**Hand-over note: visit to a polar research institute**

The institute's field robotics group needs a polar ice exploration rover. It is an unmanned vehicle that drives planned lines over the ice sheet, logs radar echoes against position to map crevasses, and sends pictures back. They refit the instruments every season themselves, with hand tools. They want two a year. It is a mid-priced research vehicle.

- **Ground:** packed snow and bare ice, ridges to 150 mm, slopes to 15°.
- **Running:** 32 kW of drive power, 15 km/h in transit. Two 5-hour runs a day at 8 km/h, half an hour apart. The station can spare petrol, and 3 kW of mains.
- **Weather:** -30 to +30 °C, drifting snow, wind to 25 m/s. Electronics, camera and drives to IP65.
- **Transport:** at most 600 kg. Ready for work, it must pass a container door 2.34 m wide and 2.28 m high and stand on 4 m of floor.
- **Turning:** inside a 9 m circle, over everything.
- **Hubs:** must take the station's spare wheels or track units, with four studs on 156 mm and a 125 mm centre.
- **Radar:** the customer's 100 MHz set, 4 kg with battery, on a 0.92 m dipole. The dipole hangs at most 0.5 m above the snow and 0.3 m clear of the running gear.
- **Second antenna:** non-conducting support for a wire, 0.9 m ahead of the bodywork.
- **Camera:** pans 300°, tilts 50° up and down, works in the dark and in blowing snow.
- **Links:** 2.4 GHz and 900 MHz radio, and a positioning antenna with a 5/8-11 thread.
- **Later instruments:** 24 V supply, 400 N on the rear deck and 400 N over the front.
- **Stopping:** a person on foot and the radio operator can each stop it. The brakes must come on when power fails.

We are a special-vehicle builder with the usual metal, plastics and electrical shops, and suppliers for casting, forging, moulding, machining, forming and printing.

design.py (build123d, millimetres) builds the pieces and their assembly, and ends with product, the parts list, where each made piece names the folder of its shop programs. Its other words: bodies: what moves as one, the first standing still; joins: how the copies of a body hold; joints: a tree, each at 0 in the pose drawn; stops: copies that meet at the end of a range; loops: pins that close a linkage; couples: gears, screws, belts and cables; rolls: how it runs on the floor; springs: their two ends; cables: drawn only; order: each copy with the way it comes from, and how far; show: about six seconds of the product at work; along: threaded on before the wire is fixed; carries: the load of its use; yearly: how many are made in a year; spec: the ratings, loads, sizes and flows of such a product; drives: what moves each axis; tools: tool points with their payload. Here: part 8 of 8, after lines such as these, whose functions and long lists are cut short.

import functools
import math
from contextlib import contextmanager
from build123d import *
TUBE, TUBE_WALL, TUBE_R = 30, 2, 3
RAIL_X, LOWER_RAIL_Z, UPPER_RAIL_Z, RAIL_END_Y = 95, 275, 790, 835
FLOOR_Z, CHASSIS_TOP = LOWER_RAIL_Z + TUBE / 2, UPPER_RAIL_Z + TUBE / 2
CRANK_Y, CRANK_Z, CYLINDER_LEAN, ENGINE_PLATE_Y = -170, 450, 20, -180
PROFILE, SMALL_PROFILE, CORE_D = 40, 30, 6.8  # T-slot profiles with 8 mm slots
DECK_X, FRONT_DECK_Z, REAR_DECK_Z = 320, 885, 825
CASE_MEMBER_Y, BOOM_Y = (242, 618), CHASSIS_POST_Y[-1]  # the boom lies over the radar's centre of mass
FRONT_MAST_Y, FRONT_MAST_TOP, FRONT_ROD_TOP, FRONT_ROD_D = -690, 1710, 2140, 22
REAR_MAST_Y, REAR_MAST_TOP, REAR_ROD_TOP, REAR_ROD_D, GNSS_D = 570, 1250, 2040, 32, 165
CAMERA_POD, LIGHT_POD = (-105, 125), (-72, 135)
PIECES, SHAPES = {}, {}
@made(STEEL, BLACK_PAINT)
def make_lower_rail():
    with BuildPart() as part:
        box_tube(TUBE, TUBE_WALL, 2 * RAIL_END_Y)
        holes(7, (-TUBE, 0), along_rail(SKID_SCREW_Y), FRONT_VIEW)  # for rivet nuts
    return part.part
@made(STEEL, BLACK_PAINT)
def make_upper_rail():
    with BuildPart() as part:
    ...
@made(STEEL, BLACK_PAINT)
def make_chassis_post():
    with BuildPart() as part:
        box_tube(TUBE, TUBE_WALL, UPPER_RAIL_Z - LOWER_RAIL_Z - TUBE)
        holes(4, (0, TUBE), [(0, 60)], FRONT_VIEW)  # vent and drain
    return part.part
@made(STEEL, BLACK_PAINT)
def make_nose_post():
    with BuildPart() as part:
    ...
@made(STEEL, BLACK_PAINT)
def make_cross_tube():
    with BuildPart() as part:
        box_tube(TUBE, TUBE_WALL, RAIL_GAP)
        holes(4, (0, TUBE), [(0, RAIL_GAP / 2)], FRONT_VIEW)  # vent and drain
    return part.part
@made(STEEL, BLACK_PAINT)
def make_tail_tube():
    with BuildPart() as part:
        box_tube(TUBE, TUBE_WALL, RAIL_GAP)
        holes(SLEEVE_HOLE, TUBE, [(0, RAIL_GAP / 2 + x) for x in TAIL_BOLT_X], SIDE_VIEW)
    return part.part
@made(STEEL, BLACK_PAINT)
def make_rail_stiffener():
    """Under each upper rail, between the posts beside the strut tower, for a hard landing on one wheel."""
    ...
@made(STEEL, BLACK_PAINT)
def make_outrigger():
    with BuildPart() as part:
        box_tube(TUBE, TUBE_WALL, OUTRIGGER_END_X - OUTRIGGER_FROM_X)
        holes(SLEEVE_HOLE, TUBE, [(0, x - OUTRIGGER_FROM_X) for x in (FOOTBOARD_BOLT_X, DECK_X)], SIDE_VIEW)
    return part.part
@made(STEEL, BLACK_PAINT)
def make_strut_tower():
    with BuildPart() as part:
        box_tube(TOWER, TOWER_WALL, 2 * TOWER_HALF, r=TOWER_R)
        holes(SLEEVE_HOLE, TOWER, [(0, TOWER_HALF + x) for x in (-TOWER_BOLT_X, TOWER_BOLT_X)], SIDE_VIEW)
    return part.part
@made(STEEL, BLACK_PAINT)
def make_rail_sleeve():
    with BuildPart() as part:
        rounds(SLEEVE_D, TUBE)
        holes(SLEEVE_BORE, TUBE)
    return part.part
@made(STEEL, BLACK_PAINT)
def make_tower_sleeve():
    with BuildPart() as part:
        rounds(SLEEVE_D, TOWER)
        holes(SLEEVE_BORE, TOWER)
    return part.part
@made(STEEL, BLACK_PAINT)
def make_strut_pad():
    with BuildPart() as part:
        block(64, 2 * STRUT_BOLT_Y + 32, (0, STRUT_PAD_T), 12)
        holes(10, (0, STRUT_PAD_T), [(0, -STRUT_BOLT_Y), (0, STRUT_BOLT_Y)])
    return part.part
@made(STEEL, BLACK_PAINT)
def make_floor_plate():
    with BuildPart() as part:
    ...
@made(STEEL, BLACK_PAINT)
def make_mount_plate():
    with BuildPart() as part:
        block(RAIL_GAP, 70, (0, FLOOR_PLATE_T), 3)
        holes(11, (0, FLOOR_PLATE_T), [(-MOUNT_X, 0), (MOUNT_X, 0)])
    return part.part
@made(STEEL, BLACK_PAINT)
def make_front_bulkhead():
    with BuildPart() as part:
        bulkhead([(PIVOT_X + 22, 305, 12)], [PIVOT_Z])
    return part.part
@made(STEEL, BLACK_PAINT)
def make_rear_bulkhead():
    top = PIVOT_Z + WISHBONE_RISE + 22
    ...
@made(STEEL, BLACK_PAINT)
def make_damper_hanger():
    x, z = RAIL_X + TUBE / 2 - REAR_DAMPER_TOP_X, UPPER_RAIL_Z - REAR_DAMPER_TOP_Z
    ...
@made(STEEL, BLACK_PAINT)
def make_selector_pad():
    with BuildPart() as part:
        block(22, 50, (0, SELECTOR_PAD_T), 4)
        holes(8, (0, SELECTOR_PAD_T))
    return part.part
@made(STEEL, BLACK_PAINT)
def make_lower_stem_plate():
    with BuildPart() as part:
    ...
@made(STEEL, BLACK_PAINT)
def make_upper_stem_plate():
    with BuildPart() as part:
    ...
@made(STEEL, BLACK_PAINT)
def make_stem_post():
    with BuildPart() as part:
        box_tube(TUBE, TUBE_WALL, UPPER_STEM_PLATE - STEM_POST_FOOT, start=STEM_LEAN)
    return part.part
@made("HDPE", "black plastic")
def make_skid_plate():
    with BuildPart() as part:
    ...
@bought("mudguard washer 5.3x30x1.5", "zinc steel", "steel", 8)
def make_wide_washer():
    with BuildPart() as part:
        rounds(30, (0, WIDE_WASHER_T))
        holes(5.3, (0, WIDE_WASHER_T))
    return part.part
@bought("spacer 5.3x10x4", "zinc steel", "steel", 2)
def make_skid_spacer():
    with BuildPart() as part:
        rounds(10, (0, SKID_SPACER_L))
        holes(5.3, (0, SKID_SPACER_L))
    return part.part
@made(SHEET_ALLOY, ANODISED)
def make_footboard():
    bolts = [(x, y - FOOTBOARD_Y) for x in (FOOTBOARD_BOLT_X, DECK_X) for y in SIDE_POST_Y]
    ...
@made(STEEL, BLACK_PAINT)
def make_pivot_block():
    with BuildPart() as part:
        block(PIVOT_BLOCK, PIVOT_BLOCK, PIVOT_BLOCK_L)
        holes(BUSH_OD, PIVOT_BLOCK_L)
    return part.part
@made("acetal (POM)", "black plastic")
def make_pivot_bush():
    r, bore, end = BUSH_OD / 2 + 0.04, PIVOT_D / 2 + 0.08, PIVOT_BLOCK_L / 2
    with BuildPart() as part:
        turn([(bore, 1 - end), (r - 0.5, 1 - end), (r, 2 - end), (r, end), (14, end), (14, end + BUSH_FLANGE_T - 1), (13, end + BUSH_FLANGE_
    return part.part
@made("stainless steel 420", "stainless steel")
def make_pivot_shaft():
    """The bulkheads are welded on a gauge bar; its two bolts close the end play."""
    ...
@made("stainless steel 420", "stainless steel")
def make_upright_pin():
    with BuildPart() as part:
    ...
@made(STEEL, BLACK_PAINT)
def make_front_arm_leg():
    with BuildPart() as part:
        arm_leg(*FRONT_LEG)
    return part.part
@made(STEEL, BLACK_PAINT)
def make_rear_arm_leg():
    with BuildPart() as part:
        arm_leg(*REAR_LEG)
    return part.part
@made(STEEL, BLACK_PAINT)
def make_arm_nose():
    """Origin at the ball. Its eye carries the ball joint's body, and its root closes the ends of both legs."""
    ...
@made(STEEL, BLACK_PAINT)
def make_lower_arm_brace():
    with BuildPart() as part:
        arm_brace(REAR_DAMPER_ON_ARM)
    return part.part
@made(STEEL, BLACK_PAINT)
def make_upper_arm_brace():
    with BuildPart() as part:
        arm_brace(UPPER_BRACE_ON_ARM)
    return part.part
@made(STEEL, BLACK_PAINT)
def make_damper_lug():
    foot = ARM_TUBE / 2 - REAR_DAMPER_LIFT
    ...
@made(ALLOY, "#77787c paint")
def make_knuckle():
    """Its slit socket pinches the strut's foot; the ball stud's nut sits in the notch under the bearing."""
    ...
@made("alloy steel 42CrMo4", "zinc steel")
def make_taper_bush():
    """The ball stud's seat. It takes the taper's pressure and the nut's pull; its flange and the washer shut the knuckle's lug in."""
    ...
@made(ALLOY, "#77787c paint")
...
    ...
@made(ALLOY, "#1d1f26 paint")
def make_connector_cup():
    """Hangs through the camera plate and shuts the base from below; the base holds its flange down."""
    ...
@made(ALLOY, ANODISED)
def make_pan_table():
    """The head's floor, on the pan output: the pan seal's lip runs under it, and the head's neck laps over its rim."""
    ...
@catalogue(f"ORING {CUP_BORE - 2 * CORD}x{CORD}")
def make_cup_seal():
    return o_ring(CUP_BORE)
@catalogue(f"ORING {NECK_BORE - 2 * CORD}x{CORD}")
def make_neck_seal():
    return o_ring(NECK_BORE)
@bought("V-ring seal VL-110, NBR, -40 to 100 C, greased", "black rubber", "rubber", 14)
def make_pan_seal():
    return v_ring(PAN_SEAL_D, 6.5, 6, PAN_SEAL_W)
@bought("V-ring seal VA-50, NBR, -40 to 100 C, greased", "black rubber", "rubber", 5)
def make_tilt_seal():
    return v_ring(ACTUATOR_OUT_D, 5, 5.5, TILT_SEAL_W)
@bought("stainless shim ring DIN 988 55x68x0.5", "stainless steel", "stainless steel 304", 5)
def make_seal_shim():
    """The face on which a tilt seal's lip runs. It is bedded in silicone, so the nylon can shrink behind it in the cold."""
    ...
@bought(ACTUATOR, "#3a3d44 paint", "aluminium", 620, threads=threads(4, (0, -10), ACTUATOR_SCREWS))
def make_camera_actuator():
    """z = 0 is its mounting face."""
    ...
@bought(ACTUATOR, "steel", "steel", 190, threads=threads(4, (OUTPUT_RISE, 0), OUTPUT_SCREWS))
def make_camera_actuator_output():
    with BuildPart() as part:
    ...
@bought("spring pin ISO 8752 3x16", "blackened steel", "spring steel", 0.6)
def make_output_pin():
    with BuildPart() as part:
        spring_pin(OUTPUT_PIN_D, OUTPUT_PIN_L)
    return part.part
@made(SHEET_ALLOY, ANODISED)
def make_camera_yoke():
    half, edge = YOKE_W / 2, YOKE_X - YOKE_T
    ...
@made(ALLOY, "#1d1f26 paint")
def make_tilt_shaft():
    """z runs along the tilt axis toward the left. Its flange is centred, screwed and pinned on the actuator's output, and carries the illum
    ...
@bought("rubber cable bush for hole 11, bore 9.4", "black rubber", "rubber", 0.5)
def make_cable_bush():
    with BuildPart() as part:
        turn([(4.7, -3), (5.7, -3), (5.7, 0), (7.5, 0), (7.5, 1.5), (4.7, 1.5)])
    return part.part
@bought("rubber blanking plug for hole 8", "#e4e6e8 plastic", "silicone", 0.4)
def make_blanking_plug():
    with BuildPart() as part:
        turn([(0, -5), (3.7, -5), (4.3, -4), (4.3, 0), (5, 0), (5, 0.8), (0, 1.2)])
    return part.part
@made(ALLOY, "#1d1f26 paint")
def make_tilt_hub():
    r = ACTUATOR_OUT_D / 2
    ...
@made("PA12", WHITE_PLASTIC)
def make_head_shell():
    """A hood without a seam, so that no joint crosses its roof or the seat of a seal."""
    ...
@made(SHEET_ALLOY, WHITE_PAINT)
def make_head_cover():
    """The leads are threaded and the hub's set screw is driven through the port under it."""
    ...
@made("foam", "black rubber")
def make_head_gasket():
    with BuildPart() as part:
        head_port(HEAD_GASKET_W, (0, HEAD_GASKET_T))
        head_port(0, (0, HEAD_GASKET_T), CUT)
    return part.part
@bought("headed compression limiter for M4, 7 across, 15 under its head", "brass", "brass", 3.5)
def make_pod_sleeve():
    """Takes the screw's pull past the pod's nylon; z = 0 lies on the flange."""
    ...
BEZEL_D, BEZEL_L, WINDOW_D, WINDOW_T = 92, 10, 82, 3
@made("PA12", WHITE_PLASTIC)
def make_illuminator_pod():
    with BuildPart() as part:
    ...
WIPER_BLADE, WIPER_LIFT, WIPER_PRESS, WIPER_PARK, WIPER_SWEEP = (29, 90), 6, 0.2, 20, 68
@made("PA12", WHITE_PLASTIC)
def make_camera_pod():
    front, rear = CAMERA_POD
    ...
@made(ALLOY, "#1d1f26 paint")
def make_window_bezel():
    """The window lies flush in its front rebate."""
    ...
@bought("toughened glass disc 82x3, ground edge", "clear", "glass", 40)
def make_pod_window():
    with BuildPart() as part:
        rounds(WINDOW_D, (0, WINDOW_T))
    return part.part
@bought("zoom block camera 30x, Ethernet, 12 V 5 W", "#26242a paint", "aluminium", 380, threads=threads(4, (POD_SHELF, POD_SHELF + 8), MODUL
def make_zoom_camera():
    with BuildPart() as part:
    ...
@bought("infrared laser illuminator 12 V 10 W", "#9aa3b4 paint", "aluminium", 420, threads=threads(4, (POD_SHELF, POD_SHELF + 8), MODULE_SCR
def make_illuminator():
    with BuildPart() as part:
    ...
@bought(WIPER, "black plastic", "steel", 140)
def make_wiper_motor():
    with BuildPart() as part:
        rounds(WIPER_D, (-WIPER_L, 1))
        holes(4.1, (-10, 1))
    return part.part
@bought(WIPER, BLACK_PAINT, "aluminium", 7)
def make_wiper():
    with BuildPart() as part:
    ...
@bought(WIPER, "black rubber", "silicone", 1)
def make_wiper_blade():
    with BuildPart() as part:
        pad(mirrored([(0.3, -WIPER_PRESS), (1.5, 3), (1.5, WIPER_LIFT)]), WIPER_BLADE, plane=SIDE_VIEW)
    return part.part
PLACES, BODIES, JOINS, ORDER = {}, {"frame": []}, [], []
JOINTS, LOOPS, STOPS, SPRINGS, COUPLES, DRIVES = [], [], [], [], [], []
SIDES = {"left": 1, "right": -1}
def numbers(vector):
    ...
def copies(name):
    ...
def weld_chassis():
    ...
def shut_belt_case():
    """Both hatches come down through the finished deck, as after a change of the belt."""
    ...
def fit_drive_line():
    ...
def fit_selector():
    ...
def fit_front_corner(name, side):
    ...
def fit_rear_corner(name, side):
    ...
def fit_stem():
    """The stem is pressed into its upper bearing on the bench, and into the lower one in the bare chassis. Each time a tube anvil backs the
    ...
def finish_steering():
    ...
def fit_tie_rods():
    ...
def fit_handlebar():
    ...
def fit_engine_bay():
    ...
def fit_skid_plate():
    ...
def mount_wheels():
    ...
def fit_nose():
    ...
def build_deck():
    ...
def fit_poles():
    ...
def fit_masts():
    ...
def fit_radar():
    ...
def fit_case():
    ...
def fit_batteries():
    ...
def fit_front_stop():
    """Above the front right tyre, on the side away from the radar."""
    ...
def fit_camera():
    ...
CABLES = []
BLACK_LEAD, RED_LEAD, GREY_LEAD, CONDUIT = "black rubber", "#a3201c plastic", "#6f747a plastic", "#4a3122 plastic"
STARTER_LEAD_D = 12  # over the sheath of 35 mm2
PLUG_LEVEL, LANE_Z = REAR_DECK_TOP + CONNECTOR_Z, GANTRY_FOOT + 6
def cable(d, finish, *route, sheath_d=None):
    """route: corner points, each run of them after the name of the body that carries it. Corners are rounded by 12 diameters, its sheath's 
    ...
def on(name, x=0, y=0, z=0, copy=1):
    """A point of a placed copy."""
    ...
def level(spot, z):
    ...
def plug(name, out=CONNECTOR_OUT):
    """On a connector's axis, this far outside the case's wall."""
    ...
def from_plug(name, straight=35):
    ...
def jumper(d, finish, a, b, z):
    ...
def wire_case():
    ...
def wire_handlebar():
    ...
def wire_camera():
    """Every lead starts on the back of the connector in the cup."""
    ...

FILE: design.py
def wire_antennas():
    back = FRONT_MAST_Y + PROFILE / 2 + MAST_LEAD_OFF
    cable(7, BLACK_LEAD, *from_plug("front antenna", 25), (-268, 140, PLUG_LEVEL), (-310, 40, LANE_Z), (-310, -600, LANE_Z), (-430, back, 965), (-430, back, 1045), (-DECK_X, back, 1045), (-DECK_X, back, AMPLIFIER_Z - 54))
    cable(7, BLACK_LEAD, on("Front rod antenna", z=-16), (-DECK_X, on("Front rod antenna").Y, AMPLIFIER_Z + 38))
    foot, back = on("Rear rod antenna", z=-26), REAR_MAST_Y + PROFILE / 2 + MAST_LEAD_OFF
    cable(7, BLACK_LEAD, *from_plug("rear antenna", 25), (280, 690, 930), (DECK_X, back, 915), (DECK_X, back, 1150), level(foot, 1190), foot)
    start = on("GNSS antenna", 48, 30, 13.5)
    cable(6, BLACK_LEAD, start, level(start, 960), (370, 540, 900), (350, 470, 1010), (350, 530, 1140), (395, 600, 1110), (410, 590, 960), (350, 480, 870), (310, 330, 852), (290, 210, 930), (270, 130, 1090), (150, 70, 1138),
          on("Inertial unit", 60, -20, 23))
    data, trigger = (on("Radar transceiver", 0, y, RADAR_H + 26) for y in (-25, 55))
    cable(7, BLACK_LEAD, *from_plug("radar 0", 60), (230, BOOM_Y + 10, 858), (360, BOOM_Y + 10, 858), (450, BOOM_Y + 10, 810), (920, BOOM_Y + 10, 810), (980, 860, 825), level(trigger, 825), trigger)
    coil = [(1000, 800, 822), (1000, 700, 828), (880, 700, 834), (880, data.Y, 840)]
    cable(7, BLACK_LEAD, *from_plug("radar 1", 45), (270, 715, 895), (345, 620, 890), (900, 790, 815), *coil, level(data, 836), data)

def wire_batteries():
    def post(name, way, copy=1):
        return on(name, *battery_post(name, way), BATTERY_H + POST_H, copy)

    minus, plus = post("Drive battery", -1), on("Bank fuse", z=FUSE_H)
    jumper(7.5, RED_LEAD, post("Drive battery", 1), post("Drive battery", -1, 2), 790)
    for k, (finish, end) in enumerate(((BLACK_LEAD, minus), (RED_LEAD, plus))):
        x = 52 + 16 * k
        cable(8, finish, *from_plug(f"battery {k}"), (x - 40, 810, 885), (x, end.Y, 885), (x, end.Y, 802), level(end, 802), end)
    for way, *tail in ((1, (100, -70, 690), (100, -82, 542), (40, -82, 542)), (-1, (88, -130, 690), (88, -130, 546))):  # to the starter, and to the crankcase
        start, x, low = on("Starter fuse", z=FUSE_H) if way > 0 else post("Starter battery", way), 8 * way, BATTERY_BOX_FLOOR + BOX_CABLE_HOLE[1]
        y = BATTERY_BOX_Y + BOX_CABLE_HOLE[0] - way * (STARTER_LEAD_D + 1) / 2
        cable(STARTER_LEAD_D, RED_LEAD if way > 0 else BLACK_LEAD, start, level(start, 812), (start.X, y, 812), (start.X, y, low), (306, y, low), (362 - x, y, low), (324 - x, 930, 770), (320 - x, 820 + x, 748),
              (264 - x, 770 + x, 740), (264 - x, 400, 740), (206 - x, 280, 745), (206 - x, -10, 745), *tail)
    for copy, name in enumerate(SIDES, 1):
        gland, deck = on("Stop button", 0, STOP_BOX / 2 + 18, STOP_BOX_H / 2, copy), REAR_DECK_TOP + DECK_PLATE_T + 3
        cable(5, RED_LEAD, *from_plug(f"{name} stop"), (plug(f"{name} stop").X, 780, deck), (gland.X, 910, deck), (gland.X, 1120, deck), level(gland, deck + 25), gland)


def wire_engine():
    def box(y, side=-1, z=25):
        return on("Fuse box", y, 35 * side, z)

    for k, (d, finish, name) in enumerate(((9, RED_LEAD, "charge"), (6, GREY_LEAD, "engine data"), (7, BLACK_LEAD, "engine"))):
        x, end = 16 * k - 250, box(45 - 25 * k, 1, 36)
        cable(d, finish, *from_plug(name, 34 + 12 * k), (x, 136 - 8 * k, PLUG_LEVEL), (x, 40, 968), (x, end.Y + 50, 968), level(end, 968), end)
    cable(14, BLACK_LEAD, box(-44), level(box(-44), 770), (-278, -270, 660), (-235, -240, 560), (-235, CRANK_Y, CRANK_Z), (-168, CRANK_Y, CRANK_Z))  # alternator, starter solenoid, ignition and sensors
    cable(6, BLACK_LEAD, box(45), level(box(45), 830), (-190, box(45).Y, 830))  # fuel pump and level sender
    cable(6, BLACK_LEAD, box(20), level(box(20), 640), (-200, 40, 400), (-130, 300, 380), (-GEARBOX_W / 2, 300, 380))  # gear switch and speed encoder
    cable(6, BLACK_LEAD, box(-20), level(box(-20), 790), (-205, -330, 780), (-205, -530, 826), (-40, -530, 826), (-50, -620, 745), (-50, -670, 660), (0, -690, 610), (0, RADIATOR_Y + RADIATOR_T + 46, 610))  # fan
    stop, end = on("Stop button", 0, STOP_BOX / 2 + 18, STOP_BOX_H / 2, 3), box(-32, z=10)
    cable(5, RED_LEAD, stop, level(stop, 780), (-DECK_X, -500, 775), (-DECK_X, -300, 812), level(end, 812), end)  # front stop button
    coil = on("Front gearcase", *COIL_SOCKET)
    cable(5, BLACK_LEAD, box(6, z=44), level(box(6, z=44), 790), (-190, -330, 790), (-130, -520, 736), (-84, -660, 734), (-84, -660, 480), level(coil, 455), coil)  # front drive
    for copy, start, *across in ((1, box(-8, z=10), (-215, -715, 785), (-150, -715, 830), (150, -715, 830), (230, -725, 790)), (2, box(-26, z=44), (-232, -715, 785))):
        cable(5, BLACK_LEAD, start, level(start, 796), (across[0][0], -380, 785), *across, on("Headlamp bulb", z=-50, copy=copy), on("Headlamp bulb", z=-14, copy=copy))
    cable(5, BLACK_LEAD, box(-40, 1), level(box(-40, 1), 995), (-90, -250, 992), (5, -220, 1010), "steering", on("Headlight", -20, 10, -140), on("Headlight", 0, 90, -75), on("Headlight", 0, 90, -25), on("Headlight", 0, -20, -25))
    cable(8, BLACK_LEAD, (15, -40, CHASSIS_TOP), (15, -40, 760), (15, -110, 760), (15, -110, 706))  # fuel line
    stub = RADIATOR_Y + RADIATOR_T + 25
    cable(19, BLACK_LEAD, (-150, stub, 500), (-150, -690, 500), (-150, -590, 580), (-150, -440, 580), (-140, -380, 408), (-130, -293, 408))  # coolant hoses
    outlet, pump, feed, bleed = on("Engine", *HEAD_OUTLET), on("Engine", *PUMP_FEED), on("Expansion tank", *HEADER_FEED), on("Expansion tank", *HEADER_BLEED)
    cable(19, BLACK_LEAD, (-150, stub, 720), (-150, -570, 715), (outlet.X, -420, outlet.Z), outlet)  # it rises all the way, so the head vents into the radiator
    x, y, _ = RADIATOR_BLEED
    cable(8, BLACK_LEAD, RADIATOR_BLEED, (x, y, 790), (x, bleed.Y, 796), (x, bleed.Y, bleed.Z), bleed)  # and the radiator into the expansion tank
    cable(16, BLACK_LEAD, feed, level(feed, 660), (-235, pump.Y - 20, 540), (-235, pump.Y, pump.Z), pump)  # the tank feeds the pump's inlet


def plumb_brakes():
    """Two circuits, front and rear; either stops the rover if the other leaks."""
    port = MASTER_D / 2 + 4
    for (x, y), z in zip(RESERVOIR_SPIGOTS, MASTER_INLETS):
        cable(8, BLACK_LEAD, "steering", on("Brake reservoir", x, y, -14), on("Master cylinder", x, y - BRAKE_AXIS_Y, z), on("Master cylinder", 0, port, z))
    front, rear = (on("Brake tee", 0, way * BRAKE_TEE_T / 2, BRAKE_TEE_T / 2, copy) for copy, way in ((1, -1), (2, 1)))
    runs = ((52, (52, -300, 850), (52, -490, 850), level(front, 960), front), (68, (68, -300, 764), (68, 560, 764), level(rear, 764), rear))
    for z, (x, *run) in zip(MASTER_OUTLETS, runs):  # each hose loops in to the stem before it drops
        outlet = on("Master cylinder", -port, 0, z)
        cable(7, BLACK_LEAD, "steering", outlet, outlet + Vector(-50, 0, 0), (x - 40, -240, outlet.Z + 20), "frame", (x, -296, 1000), *run)
    for copy, (name, side) in enumerate(SIDES.items()):  # each drops along a chassis post, and bows out to its wheel
        x = side * (RAIL_X + TUBE / 2 + 10)
        lines = ((f"{name} knuckle", [(x, -560, 850), (x, -600, 755), (x, -700, 735), (x, -700, 420), (side * 215, -745, 410)], (side * 275, -770, 590)),
                 (f"{name} upright", [(x, 700, REAR_DECK_Z), (x, 770, 740), (x, 825, 680), (x, 825, 400), (side * 180, 890, 370)], (side * 300, 930, 340)))
        for axle, (body, route, bow) in enumerate(lines, 1):
            end, caliper = on("Brake tee", side * BRAKE_TEE_L / 2, 0, BRAKE_TEE_T / 2, axle), [on("Brake caliper", 90, 0, z, 2 * copy + axle) for z in (-45, 52)]
            cable(7, BLACK_LEAD, end, (x, end.Y, end.Z), *route, body, bow, *caliper)


def route_cables():
    for loom in (wire_case, wire_handlebar, wire_camera, wire_antennas, wire_batteries, wire_engine, plumb_brakes):
        loom()


weld_chassis()
fit_stem()
fit_drive_line()
fit_skid_plate()
fit_selector()
finish_steering()
for side_name, side_sign in SIDES.items():
    fit_front_corner(side_name, side_sign)
    fit_rear_corner(side_name, side_sign)
fit_tie_rods()
fit_engine_bay()
fit_nose()
build_deck()
shut_belt_case()
fit_handlebar()
fit_batteries()
fit_front_stop()
fit_case()
fit_masts()
fit_camera()
fit_poles()
fit_radar()
mount_wheels()
route_cables()
SETTLED = {"steering": 0, "rear axle": 0, **{f"{name} {end} arm": 0.2 for name in SIDES for end in ("front", "rear")}}
AT_LOCK = {**SETTLED, "left front arm": 1.5, "right front arm": 1.5}

if __name__ == "__main__":
    assembly = Compound(children=[
        *copies("Lower rail"),  # Lower rail
        *copies("Upper rail"),  # Upper rail
        *copies("Chassis post"),  # Chassis post
        *copies("Nose post"),  # Nose post
        *copies("Cross tube"),  # Cross tube
        *copies("Tail tube"),  # Tail tube
        *copies("Rail stiffener"),  # Rail stiffener
        *copies("Outrigger"),  # Outrigger
        *copies("Strut tower"),  # Strut tower
        *copies("Rail sleeve"),  # Rail sleeve
        *copies("Tower sleeve"),  # Tower sleeve
        *copies("Strut pad"),  # Strut pad
        *copies("Floor plate"),  # Floor plate
        *copies("Mount plate"),  # Mount plate
        *copies("Front bulkhead"),  # Front bulkhead
        *copies("Rear bulkhead"),  # Rear bulkhead
        *copies("Damper hanger"),  # Damper hanger
        *copies("Selector pad"),  # Selector pad
        *copies("Lower stem plate"),  # Lower stem plate
        *copies("Upper stem plate"),  # Upper stem plate
        *copies("Stem post"),  # Stem post
        *copies("Skid plate"),  # Skid plate
        *copies("Wide washer"),  # Wide washer
        *copies("Skid spacer"),  # Skid spacer
        *copies("Footboard"),  # Footboard
        *copies("Pivot block"),  # Pivot block
        *copies("Pivot bush"),  # Pivot bush
        *copies("Pivot shaft"),  # Pivot shaft
        *copies("Upright pin"),  # Upright pin
        *copies("Front arm leg"),  # Front arm leg
        *copies("Rear arm leg"),  # Rear arm leg
        *copies("Arm nose"),  # Arm nose
        *copies("Lower arm brace"),  # Lower arm brace
        *copies("Upper arm brace"),  # Upper arm brace
        *copies("Damper lug"),  # Damper lug
        *copies("Knuckle"),  # Knuckle
        *copies("Taper bush"),  # Taper bush
        *copies("Upright"),  # Upright
        *copies("Ball joint housing"),  # Ball joint housing
        *copies("Circlip"),  # Circlip
        *copies("Ball stud washer"),  # Ball stud washer
        *copies("Ball joint stud"),  # Ball joint stud
        *copies("Strut body"),  # Strut body
        *copies("Strut rod"),  # Strut rod
        *copies("Strut bump stop"),  # Strut bump stop
        *copies("Strut mount"),  # Strut mount
        *copies("Damper body"),  # Damper body
        *copies("Damper rod"),  # Damper rod
        *copies("Damper bump stop"),  # Damper bump stop
        *copies("Damper sleeve"),  # Damper sleeve
        *copies("Damper bolt"),  # Damper bolt
        *copies("Spring collar"),  # Spring collar
        *copies("Front spring"),  # Front spring
        *copies("Rear spring"),  # Rear spring
        *copies("Hub bearing outer ring"),  # Hub bearing outer ring
        *copies("Hub bearing inner ring"),  # Hub bearing inner ring
        *copies("Bearing retainer"),  # Bearing retainer
        *copies("Hub"),  # Hub
        *copies("Wheel stud"),  # Wheel stud
        *copies("Wheel nut"),  # Wheel nut
        *copies("Hub cap"),  # Hub cap
        *copies("Brake disc"),  # Brake disc
        *copies("Brake caliper"),  # Brake caliper
        *copies("Front tyre"),  # Front tyre
        *copies("Rear tyre"),  # Rear tyre
        *copies("Front rim"),  # Front rim
        *copies("Rear rim"),  # Rear rim
        *copies("Outer joint"),  # Outer joint
        *copies("Inner joint"),  # Inner joint
        *copies("Joint cage"),  # Joint cage
        *copies("Half shaft sleeve"),  # Half shaft sleeve
        *copies("Half shaft bar"),  # Half shaft bar
        *copies("Gearcase"),  # Gearcase
        *copies("Front gearcase"),  # Front gearcase
        *copies("Gearcase output"),  # Gearcase output
        *copies("Front gearcase hub"),  # Front gearcase hub
        *copies("Gearcase pinion"),  # Gearcase pinion
        *copies("Front gearcase pinion"),  # Front gearcase pinion
        *copies("Splined yoke"),  # Splined yoke
        *copies("Hexagon yoke"),  # Hexagon yoke
        *copies("Joint cross"),  # Joint cross
        *copies("Double joint yoke"),  # Double joint yoke
        *copies("Double joint middle"),  # Double joint middle
        *copies("Double joint cross"),  # Double joint cross
        *copies("Front propeller shaft"),  # Front propeller shaft
        *copies("Gearbox"),  # Gearbox
        *copies("Gearbox input"),  # Gearbox input
        *copies("Gearbox layshaft"),  # Gearbox layshaft
        *copies("Gearbox output"),  # Gearbox output
        *copies("Shift shaft"),  # Shift shaft
        *copies("Engine"),  # Engine
        *copies("Crankshaft"),  # Crankshaft
        *copies("Throttle quadrant"),  # Throttle quadrant
        *copies("Drain plug"),  # Drain plug
        *copies("Engine cradle"),  # Engine cradle
        *copies("Engine boss"),  # Engine boss
        *copies("Head stay"),  # Head stay
        *copies("Engine mount"),  # Engine mount
        *copies("Rail mount"),  # Rail mount
        *copies("Stay mount"),  # Stay mount
        *copies("Drive pulley"),  # Drive pulley
        *copies("Driven pulley"),  # Driven pulley
        *copies("Pulley washer"),  # Pulley washer
        *copies("Variator belt"),  # Variator belt
        *copies("Belt plate"),  # Belt plate
        *copies("Clinch nut"),  # Clinch nut
        *copies("Outlet duct"),  # Outlet duct
        *copies("Belt cover"),  # Belt cover
        *copies("Front belt hatch"),  # Front belt hatch
        *copies("Hatch lap"),  # Hatch lap
        *copies("Belt hatch"),  # Belt hatch
        *copies("Inlet snorkel"),  # Inlet snorkel
        *copies("Wing screw"),  # Wing screw
        *copies("Airbox"),  # Airbox
        *copies("Exhaust flange"),  # Exhaust flange
        *copies("Exhaust gasket"),  # Exhaust gasket
        *copies("Exhaust pipe"),  # Exhaust pipe
        *copies("Exhaust bellows"),  # Exhaust bellows
        *copies("Silencer"),  # Silencer
        *copies("Radiator"),  # Radiator
        *copies("Expansion tank"),  # Expansion tank
        *copies("Fuel tank"),  # Fuel tank
        *copies("Heat shield"),  # Heat shield
        *copies("Shift lever"),  # Shift lever
        *copies("End washer"),  # End washer
        *copies("Selector actuator"),  # Selector actuator
        *copies("Selector rod"),  # Selector rod
        *copies("Shoulder screw"),  # Shoulder screw
        *copies("Cross pin"),  # Cross pin
        *copies("Coupling pin"),  # Coupling pin
        *copies("Stop pin"),  # Stop pin
        *copies("Arm pin"),  # Arm pin
        *copies("Housing pin"),  # Housing pin
        *copies("Steering stem"),  # Steering stem
        *copies("Stem hub"),  # Stem hub
        *copies("Stem collar"),  # Stem collar
        *copies("Steering stop"),  # Steering stop
        *copies("Pitman plate"),  # Pitman plate
        *copies("Stem bearing outer ring"),  # Stem bearing outer ring
        *copies("Stem bearing inner ring"),  # Stem bearing inner ring
        *copies("Stem bearing housing"),  # Stem bearing housing
        *copies("Steering gear"),  # Steering gear
        *copies("Steering pinion"),  # Steering pinion
        *copies("Steering servo"),  # Steering servo
        *copies("Steering servo shaft"),  # Steering servo shaft
        *copies("Stem encoder"),  # Stem encoder
        *copies("Stem encoder hub"),  # Stem encoder hub
        *copies("Front gear guard"),  # Front gear guard
        *copies("Rear gear guard"),  # Rear gear guard
        *copies("Steering arm"),  # Steering arm
        *copies("Rod end"),  # Rod end
        *copies("Rod end ball"),  # Rod end ball
        *copies("Tie rod"),  # Tie rod
        *copies("Riser plate"),  # Riser plate
        *copies("Bar clamp"),  # Bar clamp
        *copies("Bar saddle"),  # Bar saddle
        *copies("Handlebar"),  # Handlebar
        *copies("Grip"),  # Grip
        *copies("Headlight pod"),  # Headlight pod
        *copies("Headlight"),  # Headlight
        *copies("Brake box"),  # Brake box
        *copies("Brake actuator"),  # Brake actuator
        *copies("Brake rod"),  # Brake rod
        *copies("Master cylinder"),  # Master cylinder
        *copies("Master piston"),  # Master piston
        *copies("Brake reservoir"),  # Brake reservoir
        *copies("Throttle bracket"),  # Throttle bracket
        *copies("Throttle motor"),  # Throttle motor
        *copies("Throttle shaft"),  # Throttle shaft
        *copies("Throttle drum"),  # Throttle drum
        *copies("Cable nipple"),  # Cable nipple
        *copies("Cable adjuster"),  # Cable adjuster
        *copies("Bumper"),  # Bumper
        *copies("Grille"),  # Grille
        *copies("Left lamp pod"),  # Left lamp pod
        *copies("Right lamp pod"),  # Right lamp pod
        *copies("Left reflector"),  # Left reflector
        *copies("Right reflector"),  # Right reflector
        *copies("Left lens"),  # Left lens
        *copies("Right lens"),  # Right lens
        *copies("Headlamp bulb"),  # Headlamp bulb
        *copies("Side reflector"),  # Side reflector
        *copies("Nose carrier"),  # Nose carrier
        *copies("Splash shield"),  # Splash shield
        *copies("Front deck rail"),  # Front deck rail
        *copies("Rear deck rail"),  # Rear deck rail
        *copies("Deck member"),  # Deck member
        *copies("Side post"),  # Side post
        *copies("Top bar"),  # Top bar
        *copies("Top rail"),  # Top rail
        *copies("Gantry post"),  # Gantry post
        *copies("Gantry bar"),  # Gantry bar
        *copies("Long brace"),  # Long brace
        *copies("Short brace"),  # Short brace
        *copies("Rear brace"),  # Rear brace
        *copies("Front mast"),  # Front mast
        *copies("Rear mast"),  # Rear mast
        *copies("Boom"),  # Boom
        *copies("Boom bracket"),  # Boom bracket
        *copies("Hanger bar"),  # Hanger bar
        *copies("Hanger upright"),  # Hanger upright
        *copies("Hanger stay"),  # Hanger stay
        *copies("T-nut M8"),  # T-nut M8
        *copies("T-nut M6"),  # T-nut M6
        *copies("Small T-nut M6"),  # Small T-nut M6
        *copies("Small T-nut M8"),  # Small T-nut M8
        *copies("Gusset"),  # Gusset
        *copies("End cap"),  # End cap
        *copies("Sign plate"),  # Sign plate
        *copies("Pole"),  # Pole
        *copies("Pole sleeve"),  # Pole sleeve
        *copies("Pole tip"),  # Pole tip
        *copies("Pole saddle"),  # Pole saddle
        *copies("Pole clamp"),  # Pole clamp
        *copies("Front rod antenna"),  # Front rod antenna
        *copies("Radio amplifier"),  # Radio amplifier
        *copies("Cable tie"),  # Cable tie
        *copies("Rail tie"),  # Rail tie
        *copies("Mast plate"),  # Mast plate
        *copies("GNSS antenna"),  # GNSS antenna
        *copies("Antenna bolt"),  # Antenna bolt
        *copies("Rear rod antenna"),  # Rear rod antenna
        *copies("Inertial unit"),  # Inertial unit
        *copies("Fuse box"),  # Fuse box
        *copies("Brake tee"),  # Brake tee
        *copies("Antenna plate"),  # Antenna plate
        *copies("Dipole arm"),  # Dipole arm
        *copies("Antenna cover"),  # Antenna cover
        *copies("Hanger foot"),  # Hanger foot
        *copies("Large washer"),  # Large washer
        *copies("Disc spring"),  # Disc spring
        *copies("Feed post"),  # Feed post
        *copies("Radar block"),  # Radar block
        *copies("Radar transceiver"),  # Radar transceiver
        *copies("Radar battery"),  # Radar battery
        *copies("Equipment case"),  # Equipment case
        *copies("Case side"),  # Case side
        *copies("Case lid"),  # Case lid
        *copies("Lid side"),  # Lid side
        *copies("Lid gasket"),  # Lid gasket
        *copies("Rivet nut"),  # Rivet nut
        *copies("Case handle"),  # Case handle
        *copies("Tray isolator"),  # Tray isolator
        *copies("Computer"),  # Computer
        *copies("Charge converter"),  # Charge converter
        *copies("Power distributor"),  # Power distributor
        *copies("Camera converter"),  # Camera converter
        *copies("Motor driver"),  # Motor driver
        *copies("Radio switch"),  # Radio switch
        *copies("Interlock board"),  # Interlock board
        *copies("Board spacer"),  # Board spacer
        *copies("Electronics tray"),  # Electronics tray
        *copies("Signal connector"),  # Signal connector
        *copies("Antenna connector"),  # Antenna connector
        *copies("Power connector"),  # Power connector
        *copies("Battery connector"),  # Battery connector
        *copies("Case vent"),  # Case vent
        *copies("Connector nut"),  # Connector nut
        *copies("Stop button"),  # Stop button
        *copies("Stop bracket"),  # Stop bracket
        *copies("Key switch"),  # Key switch
        *copies("Switch nut"),  # Switch nut
        *copies("Battery box"),  # Battery box
        *copies("Battery liner"),  # Battery liner
        *copies("Drive battery"),  # Drive battery
        *copies("Starter battery"),  # Starter battery
        *copies("Bank fuse"),  # Bank fuse
        *copies("Starter fuse"),  # Starter fuse
        *copies("Hold down bar"),  # Hold down bar
        *copies("Deck plate"),  # Deck plate
        *copies("Grommet"),  # Grommet
        *copies("Hose grommet"),  # Hose grommet
        *copies("Camera plate"),  # Camera plate
        *copies("Camera base"),  # Camera base
        *copies("Connector cup"),  # Connector cup
        *copies("Pan table"),  # Pan table
        *copies("Cup seal"),  # Cup seal
        *copies("Neck seal"),  # Neck seal
        *copies("Pan seal"),  # Pan seal
        *copies("Tilt seal"),  # Tilt seal
        *copies("Seal shim"),  # Seal shim
        *copies("Camera actuator"),  # Camera actuator
        *copies("Camera actuator output"),  # Camera actuator output
        *copies("Output pin"),  # Output pin
        *copies("Camera yoke"),  # Camera yoke
        *copies("Tilt shaft"),  # Tilt shaft
        *copies("Cable bush"),  # Cable bush
        *copies("Blanking plug"),  # Blanking plug
        *copies("Tilt hub"),  # Tilt hub
        *copies("Head shell"),  # Head shell
        *copies("Head cover"),  # Head cover
        *copies("Head gasket"),  # Head gasket
        *copies("Pod sleeve"),  # Pod sleeve
        *copies("Illuminator pod"),  # Illuminator pod
        *copies("Camera pod"),  # Camera pod
        *copies("Window bezel"),  # Window bezel
        *copies("Pod window"),  # Pod window
        *copies("Zoom camera"),  # Zoom camera
        *copies("Illuminator"),  # Illuminator
        *copies("Wiper motor"),  # Wiper motor
        *copies("Wiper"),  # Wiper
        *copies("Wiper blade"),  # Wiper blade
        *copies("Hex bolt M10x16 with thread lock"),  # Hex bolt M10x16 with thread lock
        *copies("Hex bolt M10x25 with thread lock"),  # Hex bolt M10x25 with thread lock
        *copies("Hex bolt M10x20 with thread lock"),  # Hex bolt M10x20 with thread lock
        *copies("Hex bolt M10x80 with thread lock"),  # Hex bolt M10x80 with thread lock
        *copies("Hex bolt M8x40 with thread lock"),  # Hex bolt M8x40 with thread lock
        *copies("Hex bolt M8x25 with thread lock"),  # Hex bolt M8x25 with thread lock
        *copies("Hex bolt M8x20 with thread lock"),  # Hex bolt M8x20 with thread lock
        *copies("Button screw M8x20 with thread lock"),  # Button screw M8x20 with thread lock
        *copies("Washer M5"),  # Washer M5
        *copies("Button screw M5x10 with nylon patch"),  # Button screw M5x10 with nylon patch
        *copies("Hex bolt M10x35 with thread lock"),  # Hex bolt M10x35 with thread lock
        *copies("Button screw M5x16 with thread lock"),  # Button screw M5x16 with thread lock
        *copies("Hex bolt M6x16 with thread lock"),  # Hex bolt M6x16 with thread lock
        *copies("Cap screw M6x14 with thread lock"),  # Cap screw M6x14 with thread lock
        *copies("Button screw M6x16 with thread lock"),  # Button screw M6x16 with thread lock
        *copies("Button screw M4x10 with thread lock"),  # Button screw M4x10 with thread lock
        *copies("Button screw M4x20 with thread lock"),  # Button screw M4x20 with thread lock
        *copies("Lock nut M12"),  # Lock nut M12
        *copies("Countersunk screw M6x20 with thread lock"),  # Countersunk screw M6x20 with thread lock
        *copies("Button screw M8x16 with thread lock"),  # Button screw M8x16 with thread lock
        *copies("Hex bolt M8x16 with thread lock"),  # Hex bolt M8x16 with thread lock
        *copies("Washer M16"),  # Washer M16
        *copies("Lock nut M16"),  # Lock nut M16
        *copies("Set screw M6x16 with thread lock"),  # Set screw M6x16 with thread lock
        *copies("Cap screw M8x110"),  # Cap screw M8x110
        *copies("Lock nut M8"),  # Lock nut M8
        *copies("Washer M10"),  # Washer M10
        *copies("Lock nut M10"),  # Lock nut M10
        *copies("Thin nut M12"),  # Thin nut M12
        *copies("Cap screw M10x50"),  # Cap screw M10x50
        *copies("Cap screw M10x55"),  # Cap screw M10x55
        *copies("Hex bolt M8x12 with thread lock"),  # Hex bolt M8x12 with thread lock
        *copies("Hex bolt M8x50 with thread lock"),  # Hex bolt M8x50 with thread lock
        *copies("Washer M6"),  # Washer M6
        *copies("Button screw M6x12 with nylon patch"),  # Button screw M6x12 with nylon patch
        *copies("Tapping screw 2.9x9.5"),  # Tapping screw 2.9x9.5
        *copies("Hex bolt M8x70 with thread lock"),  # Hex bolt M8x70 with thread lock
        *copies("Button screw M8x50"),  # Button screw M8x50
        *copies("Hex bolt M8x55 with thread lock"),  # Hex bolt M8x55 with thread lock
        *copies("Cap screw M8x50 with thread lock"),  # Cap screw M8x50 with thread lock
        *copies("Cap screw M6x30 with thread lock"),  # Cap screw M6x30 with thread lock
        *copies("Cap screw M8x35 with thread lock"),  # Cap screw M8x35 with thread lock
        *copies("Button screw M6x14 with thread lock"),  # Button screw M6x14 with thread lock
        *copies("Button screw M6x30 with thread lock"),  # Button screw M6x30 with thread lock
        *copies("Button screw M6x10 with thread lock"),  # Button screw M6x10 with thread lock
        *copies("Button screw M8x50 with thread lock"),  # Button screw M8x50 with thread lock
        *copies("Tapping screw 4.2x16"),  # Tapping screw 4.2x16
        *copies("Cap screw M8x16 with thread lock"),  # Cap screw M8x16 with thread lock
        *copies("Tapping screw 4.8x25"),  # Tapping screw 4.8x25
        *copies("Cap screw M5x14 with thread lock"),  # Cap screw M5x14 with thread lock
        *copies("Cap screw M8x25"),  # Cap screw M8x25
        *copies("Cap screw M5x20"),  # Cap screw M5x20
        *copies("Lock nut M5"),  # Lock nut M5
        *copies("Set screw M5x8 with thread lock"),  # Set screw M5x8 with thread lock
        *copies("Thin nut M6"),  # Thin nut M6
        *copies("Button screw M4x8 with nylon patch"),  # Button screw M4x8 with nylon patch
        *copies("Stud M6x220"),  # Stud M6x220
        *copies("Lock nut M6"),  # Lock nut M6
        *copies("Button screw M6x12 with thread lock"),  # Button screw M6x12 with thread lock
        *copies("Button screw M4x8 with thread lock"),  # Button screw M4x8 with thread lock
        *copies("Button screw M3x6 with thread lock"),  # Button screw M3x6 with thread lock
        *copies("Sealing washer M6"),  # Sealing washer M6
        *copies("Sealing washer M5"),  # Sealing washer M5
        *copies("Button screw M5x12 with thread lock"),  # Button screw M5x12 with thread lock
        *copies("Button screw M8x25 with thread lock"),  # Button screw M8x25 with thread lock
        *copies("Thin nut M16"),  # Thin nut M16
        *copies("Button screw M6x20 with thread lock"),  # Button screw M6x20 with thread lock
        *copies("Countersunk screw M4x16 with thread lock"),  # Countersunk screw M4x16 with thread lock
        *copies("Cap screw M6x16 with thread lock"),  # Cap screw M6x16 with thread lock
        *copies("Cap screw M4x20 with thread lock"),  # Cap screw M4x20 with thread lock
        *copies("Button screw M4x12 with thread lock"),  # Button screw M4x12 with thread lock
        *copies("Sealing washer M4"),  # Sealing washer M4
        *copies("Cap screw M4x10 with nylon patch"),  # Cap screw M4x10 with nylon patch
        *copies("Cap screw M4x16 with thread lock"),  # Cap screw M4x16 with thread lock
        *copies("Cap screw M4x25 with thread lock"),  # Cap screw M4x25 with thread lock
        *copies("Cap screw M4x14 with thread lock"),  # Cap screw M4x14 with thread lock
        *copies("Button screw M4x30 with nylon patch"),  # Button screw M4x30 with nylon patch
        *copies("Cap screw M8x30 with thread lock"),  # Cap screw M8x30 with thread lock
        *copies("Cap screw M6x35 with thread lock"),  # Cap screw M6x35 with thread lock
        *copies("Button screw M8x12 with thread lock"),  # Button screw M8x12 with thread lock
        *copies("Cap screw M6x28 with thread lock"),  # Cap screw M6x28 with thread lock
        *copies("Washer M8"),  # Washer M8
        *copies("Button screw M6x16"),  # Button screw M6x16
        *copies("Button screw M6x50 with nylon patch"),  # Button screw M6x50 with nylon patch
        *copies("Button screw M6x40 with nylon patch"),  # Button screw M6x40 with nylon patch
    ])

product = {
    "name": "Polar ice exploration rover",
    "yearly": 2,
    "pieces": {name: entry for name, entry in PIECES.items() if name in PLACES},
    "bodies": BODIES, "joins": JOINS, "joints": JOINTS, "loops": LOOPS, "stops": STOPS, "couples": COUPLES, "springs": SPRINGS, "drives": DRIVES, "cables": CABLES, "order": ORDER,
    "tools": [{"on": "Zoom camera-1", "at": numbers(on("Zoom camera", 0, CAMERA_POD[0] + BEZEL_L + 6)), "payload_kg": 0.5}],
    "carries": [{"on": ["Deck plate-1"], "newtons": 400}, {"on": ["Top rail-1", "Top rail-2"], "newtons": 400}],
    "spec": {"grams": 495000,
             "volts": 24, "watts": 32000,  # the bank's voltage and the engine's power; the electrics draw 1200 W at most
             "ip": 65,  # of the equipment case, the camera head and the drives; battery box and engine bay only shed snow
             "use": "vehicle, outdoor", "celsius": [-30, 30], "mates": [["Hub-1", "PCD 156"]],
             "flows": [{"of": "exhaust gas", "bar": 0.2, "in": numbers(on("Exhaust pipe", -10)), "out": numbers(on("Exhaust bellows", z=BELLOWS_L - 10)), "bore": 30}]},
    "rolls": {"along": [0, -1, 0], "wheels": [[f"{name} {end} wheel", f"{end.capitalize()} tyre-{k}"] for end in ("front", "rear") for k, name in enumerate(SIDES, 1)], "driven_by": "left rear wheel"},
    "show": [{"move": {**AT_LOCK, "steering": 30, "camera pan": 60, "camera tilt": -25, "wiper": WIPER_SWEEP, "brake": 25}, "seconds": 1.1, "light": True},
             {"move": {**AT_LOCK, "steering": -30, "camera pan": -60, "camera tilt": 15, "wiper": 0, "selector": 25}, "seconds": 1.4},
             {"move": {**SETTLED, "rear axle": 55, "camera pan": 0, "camera tilt": 0, "brake": 0, "throttle": 30}, "seconds": 1},
             {"move": {**SETTLED, "rear axle": 125, "throttle": 50, "left front arm": 12, "right rear arm": 14}, "seconds": 1},
             {"move": {**SETTLED, "rear axle": 250, "throttle": 60, "camera pan": 30}, "seconds": 1.5}],
}
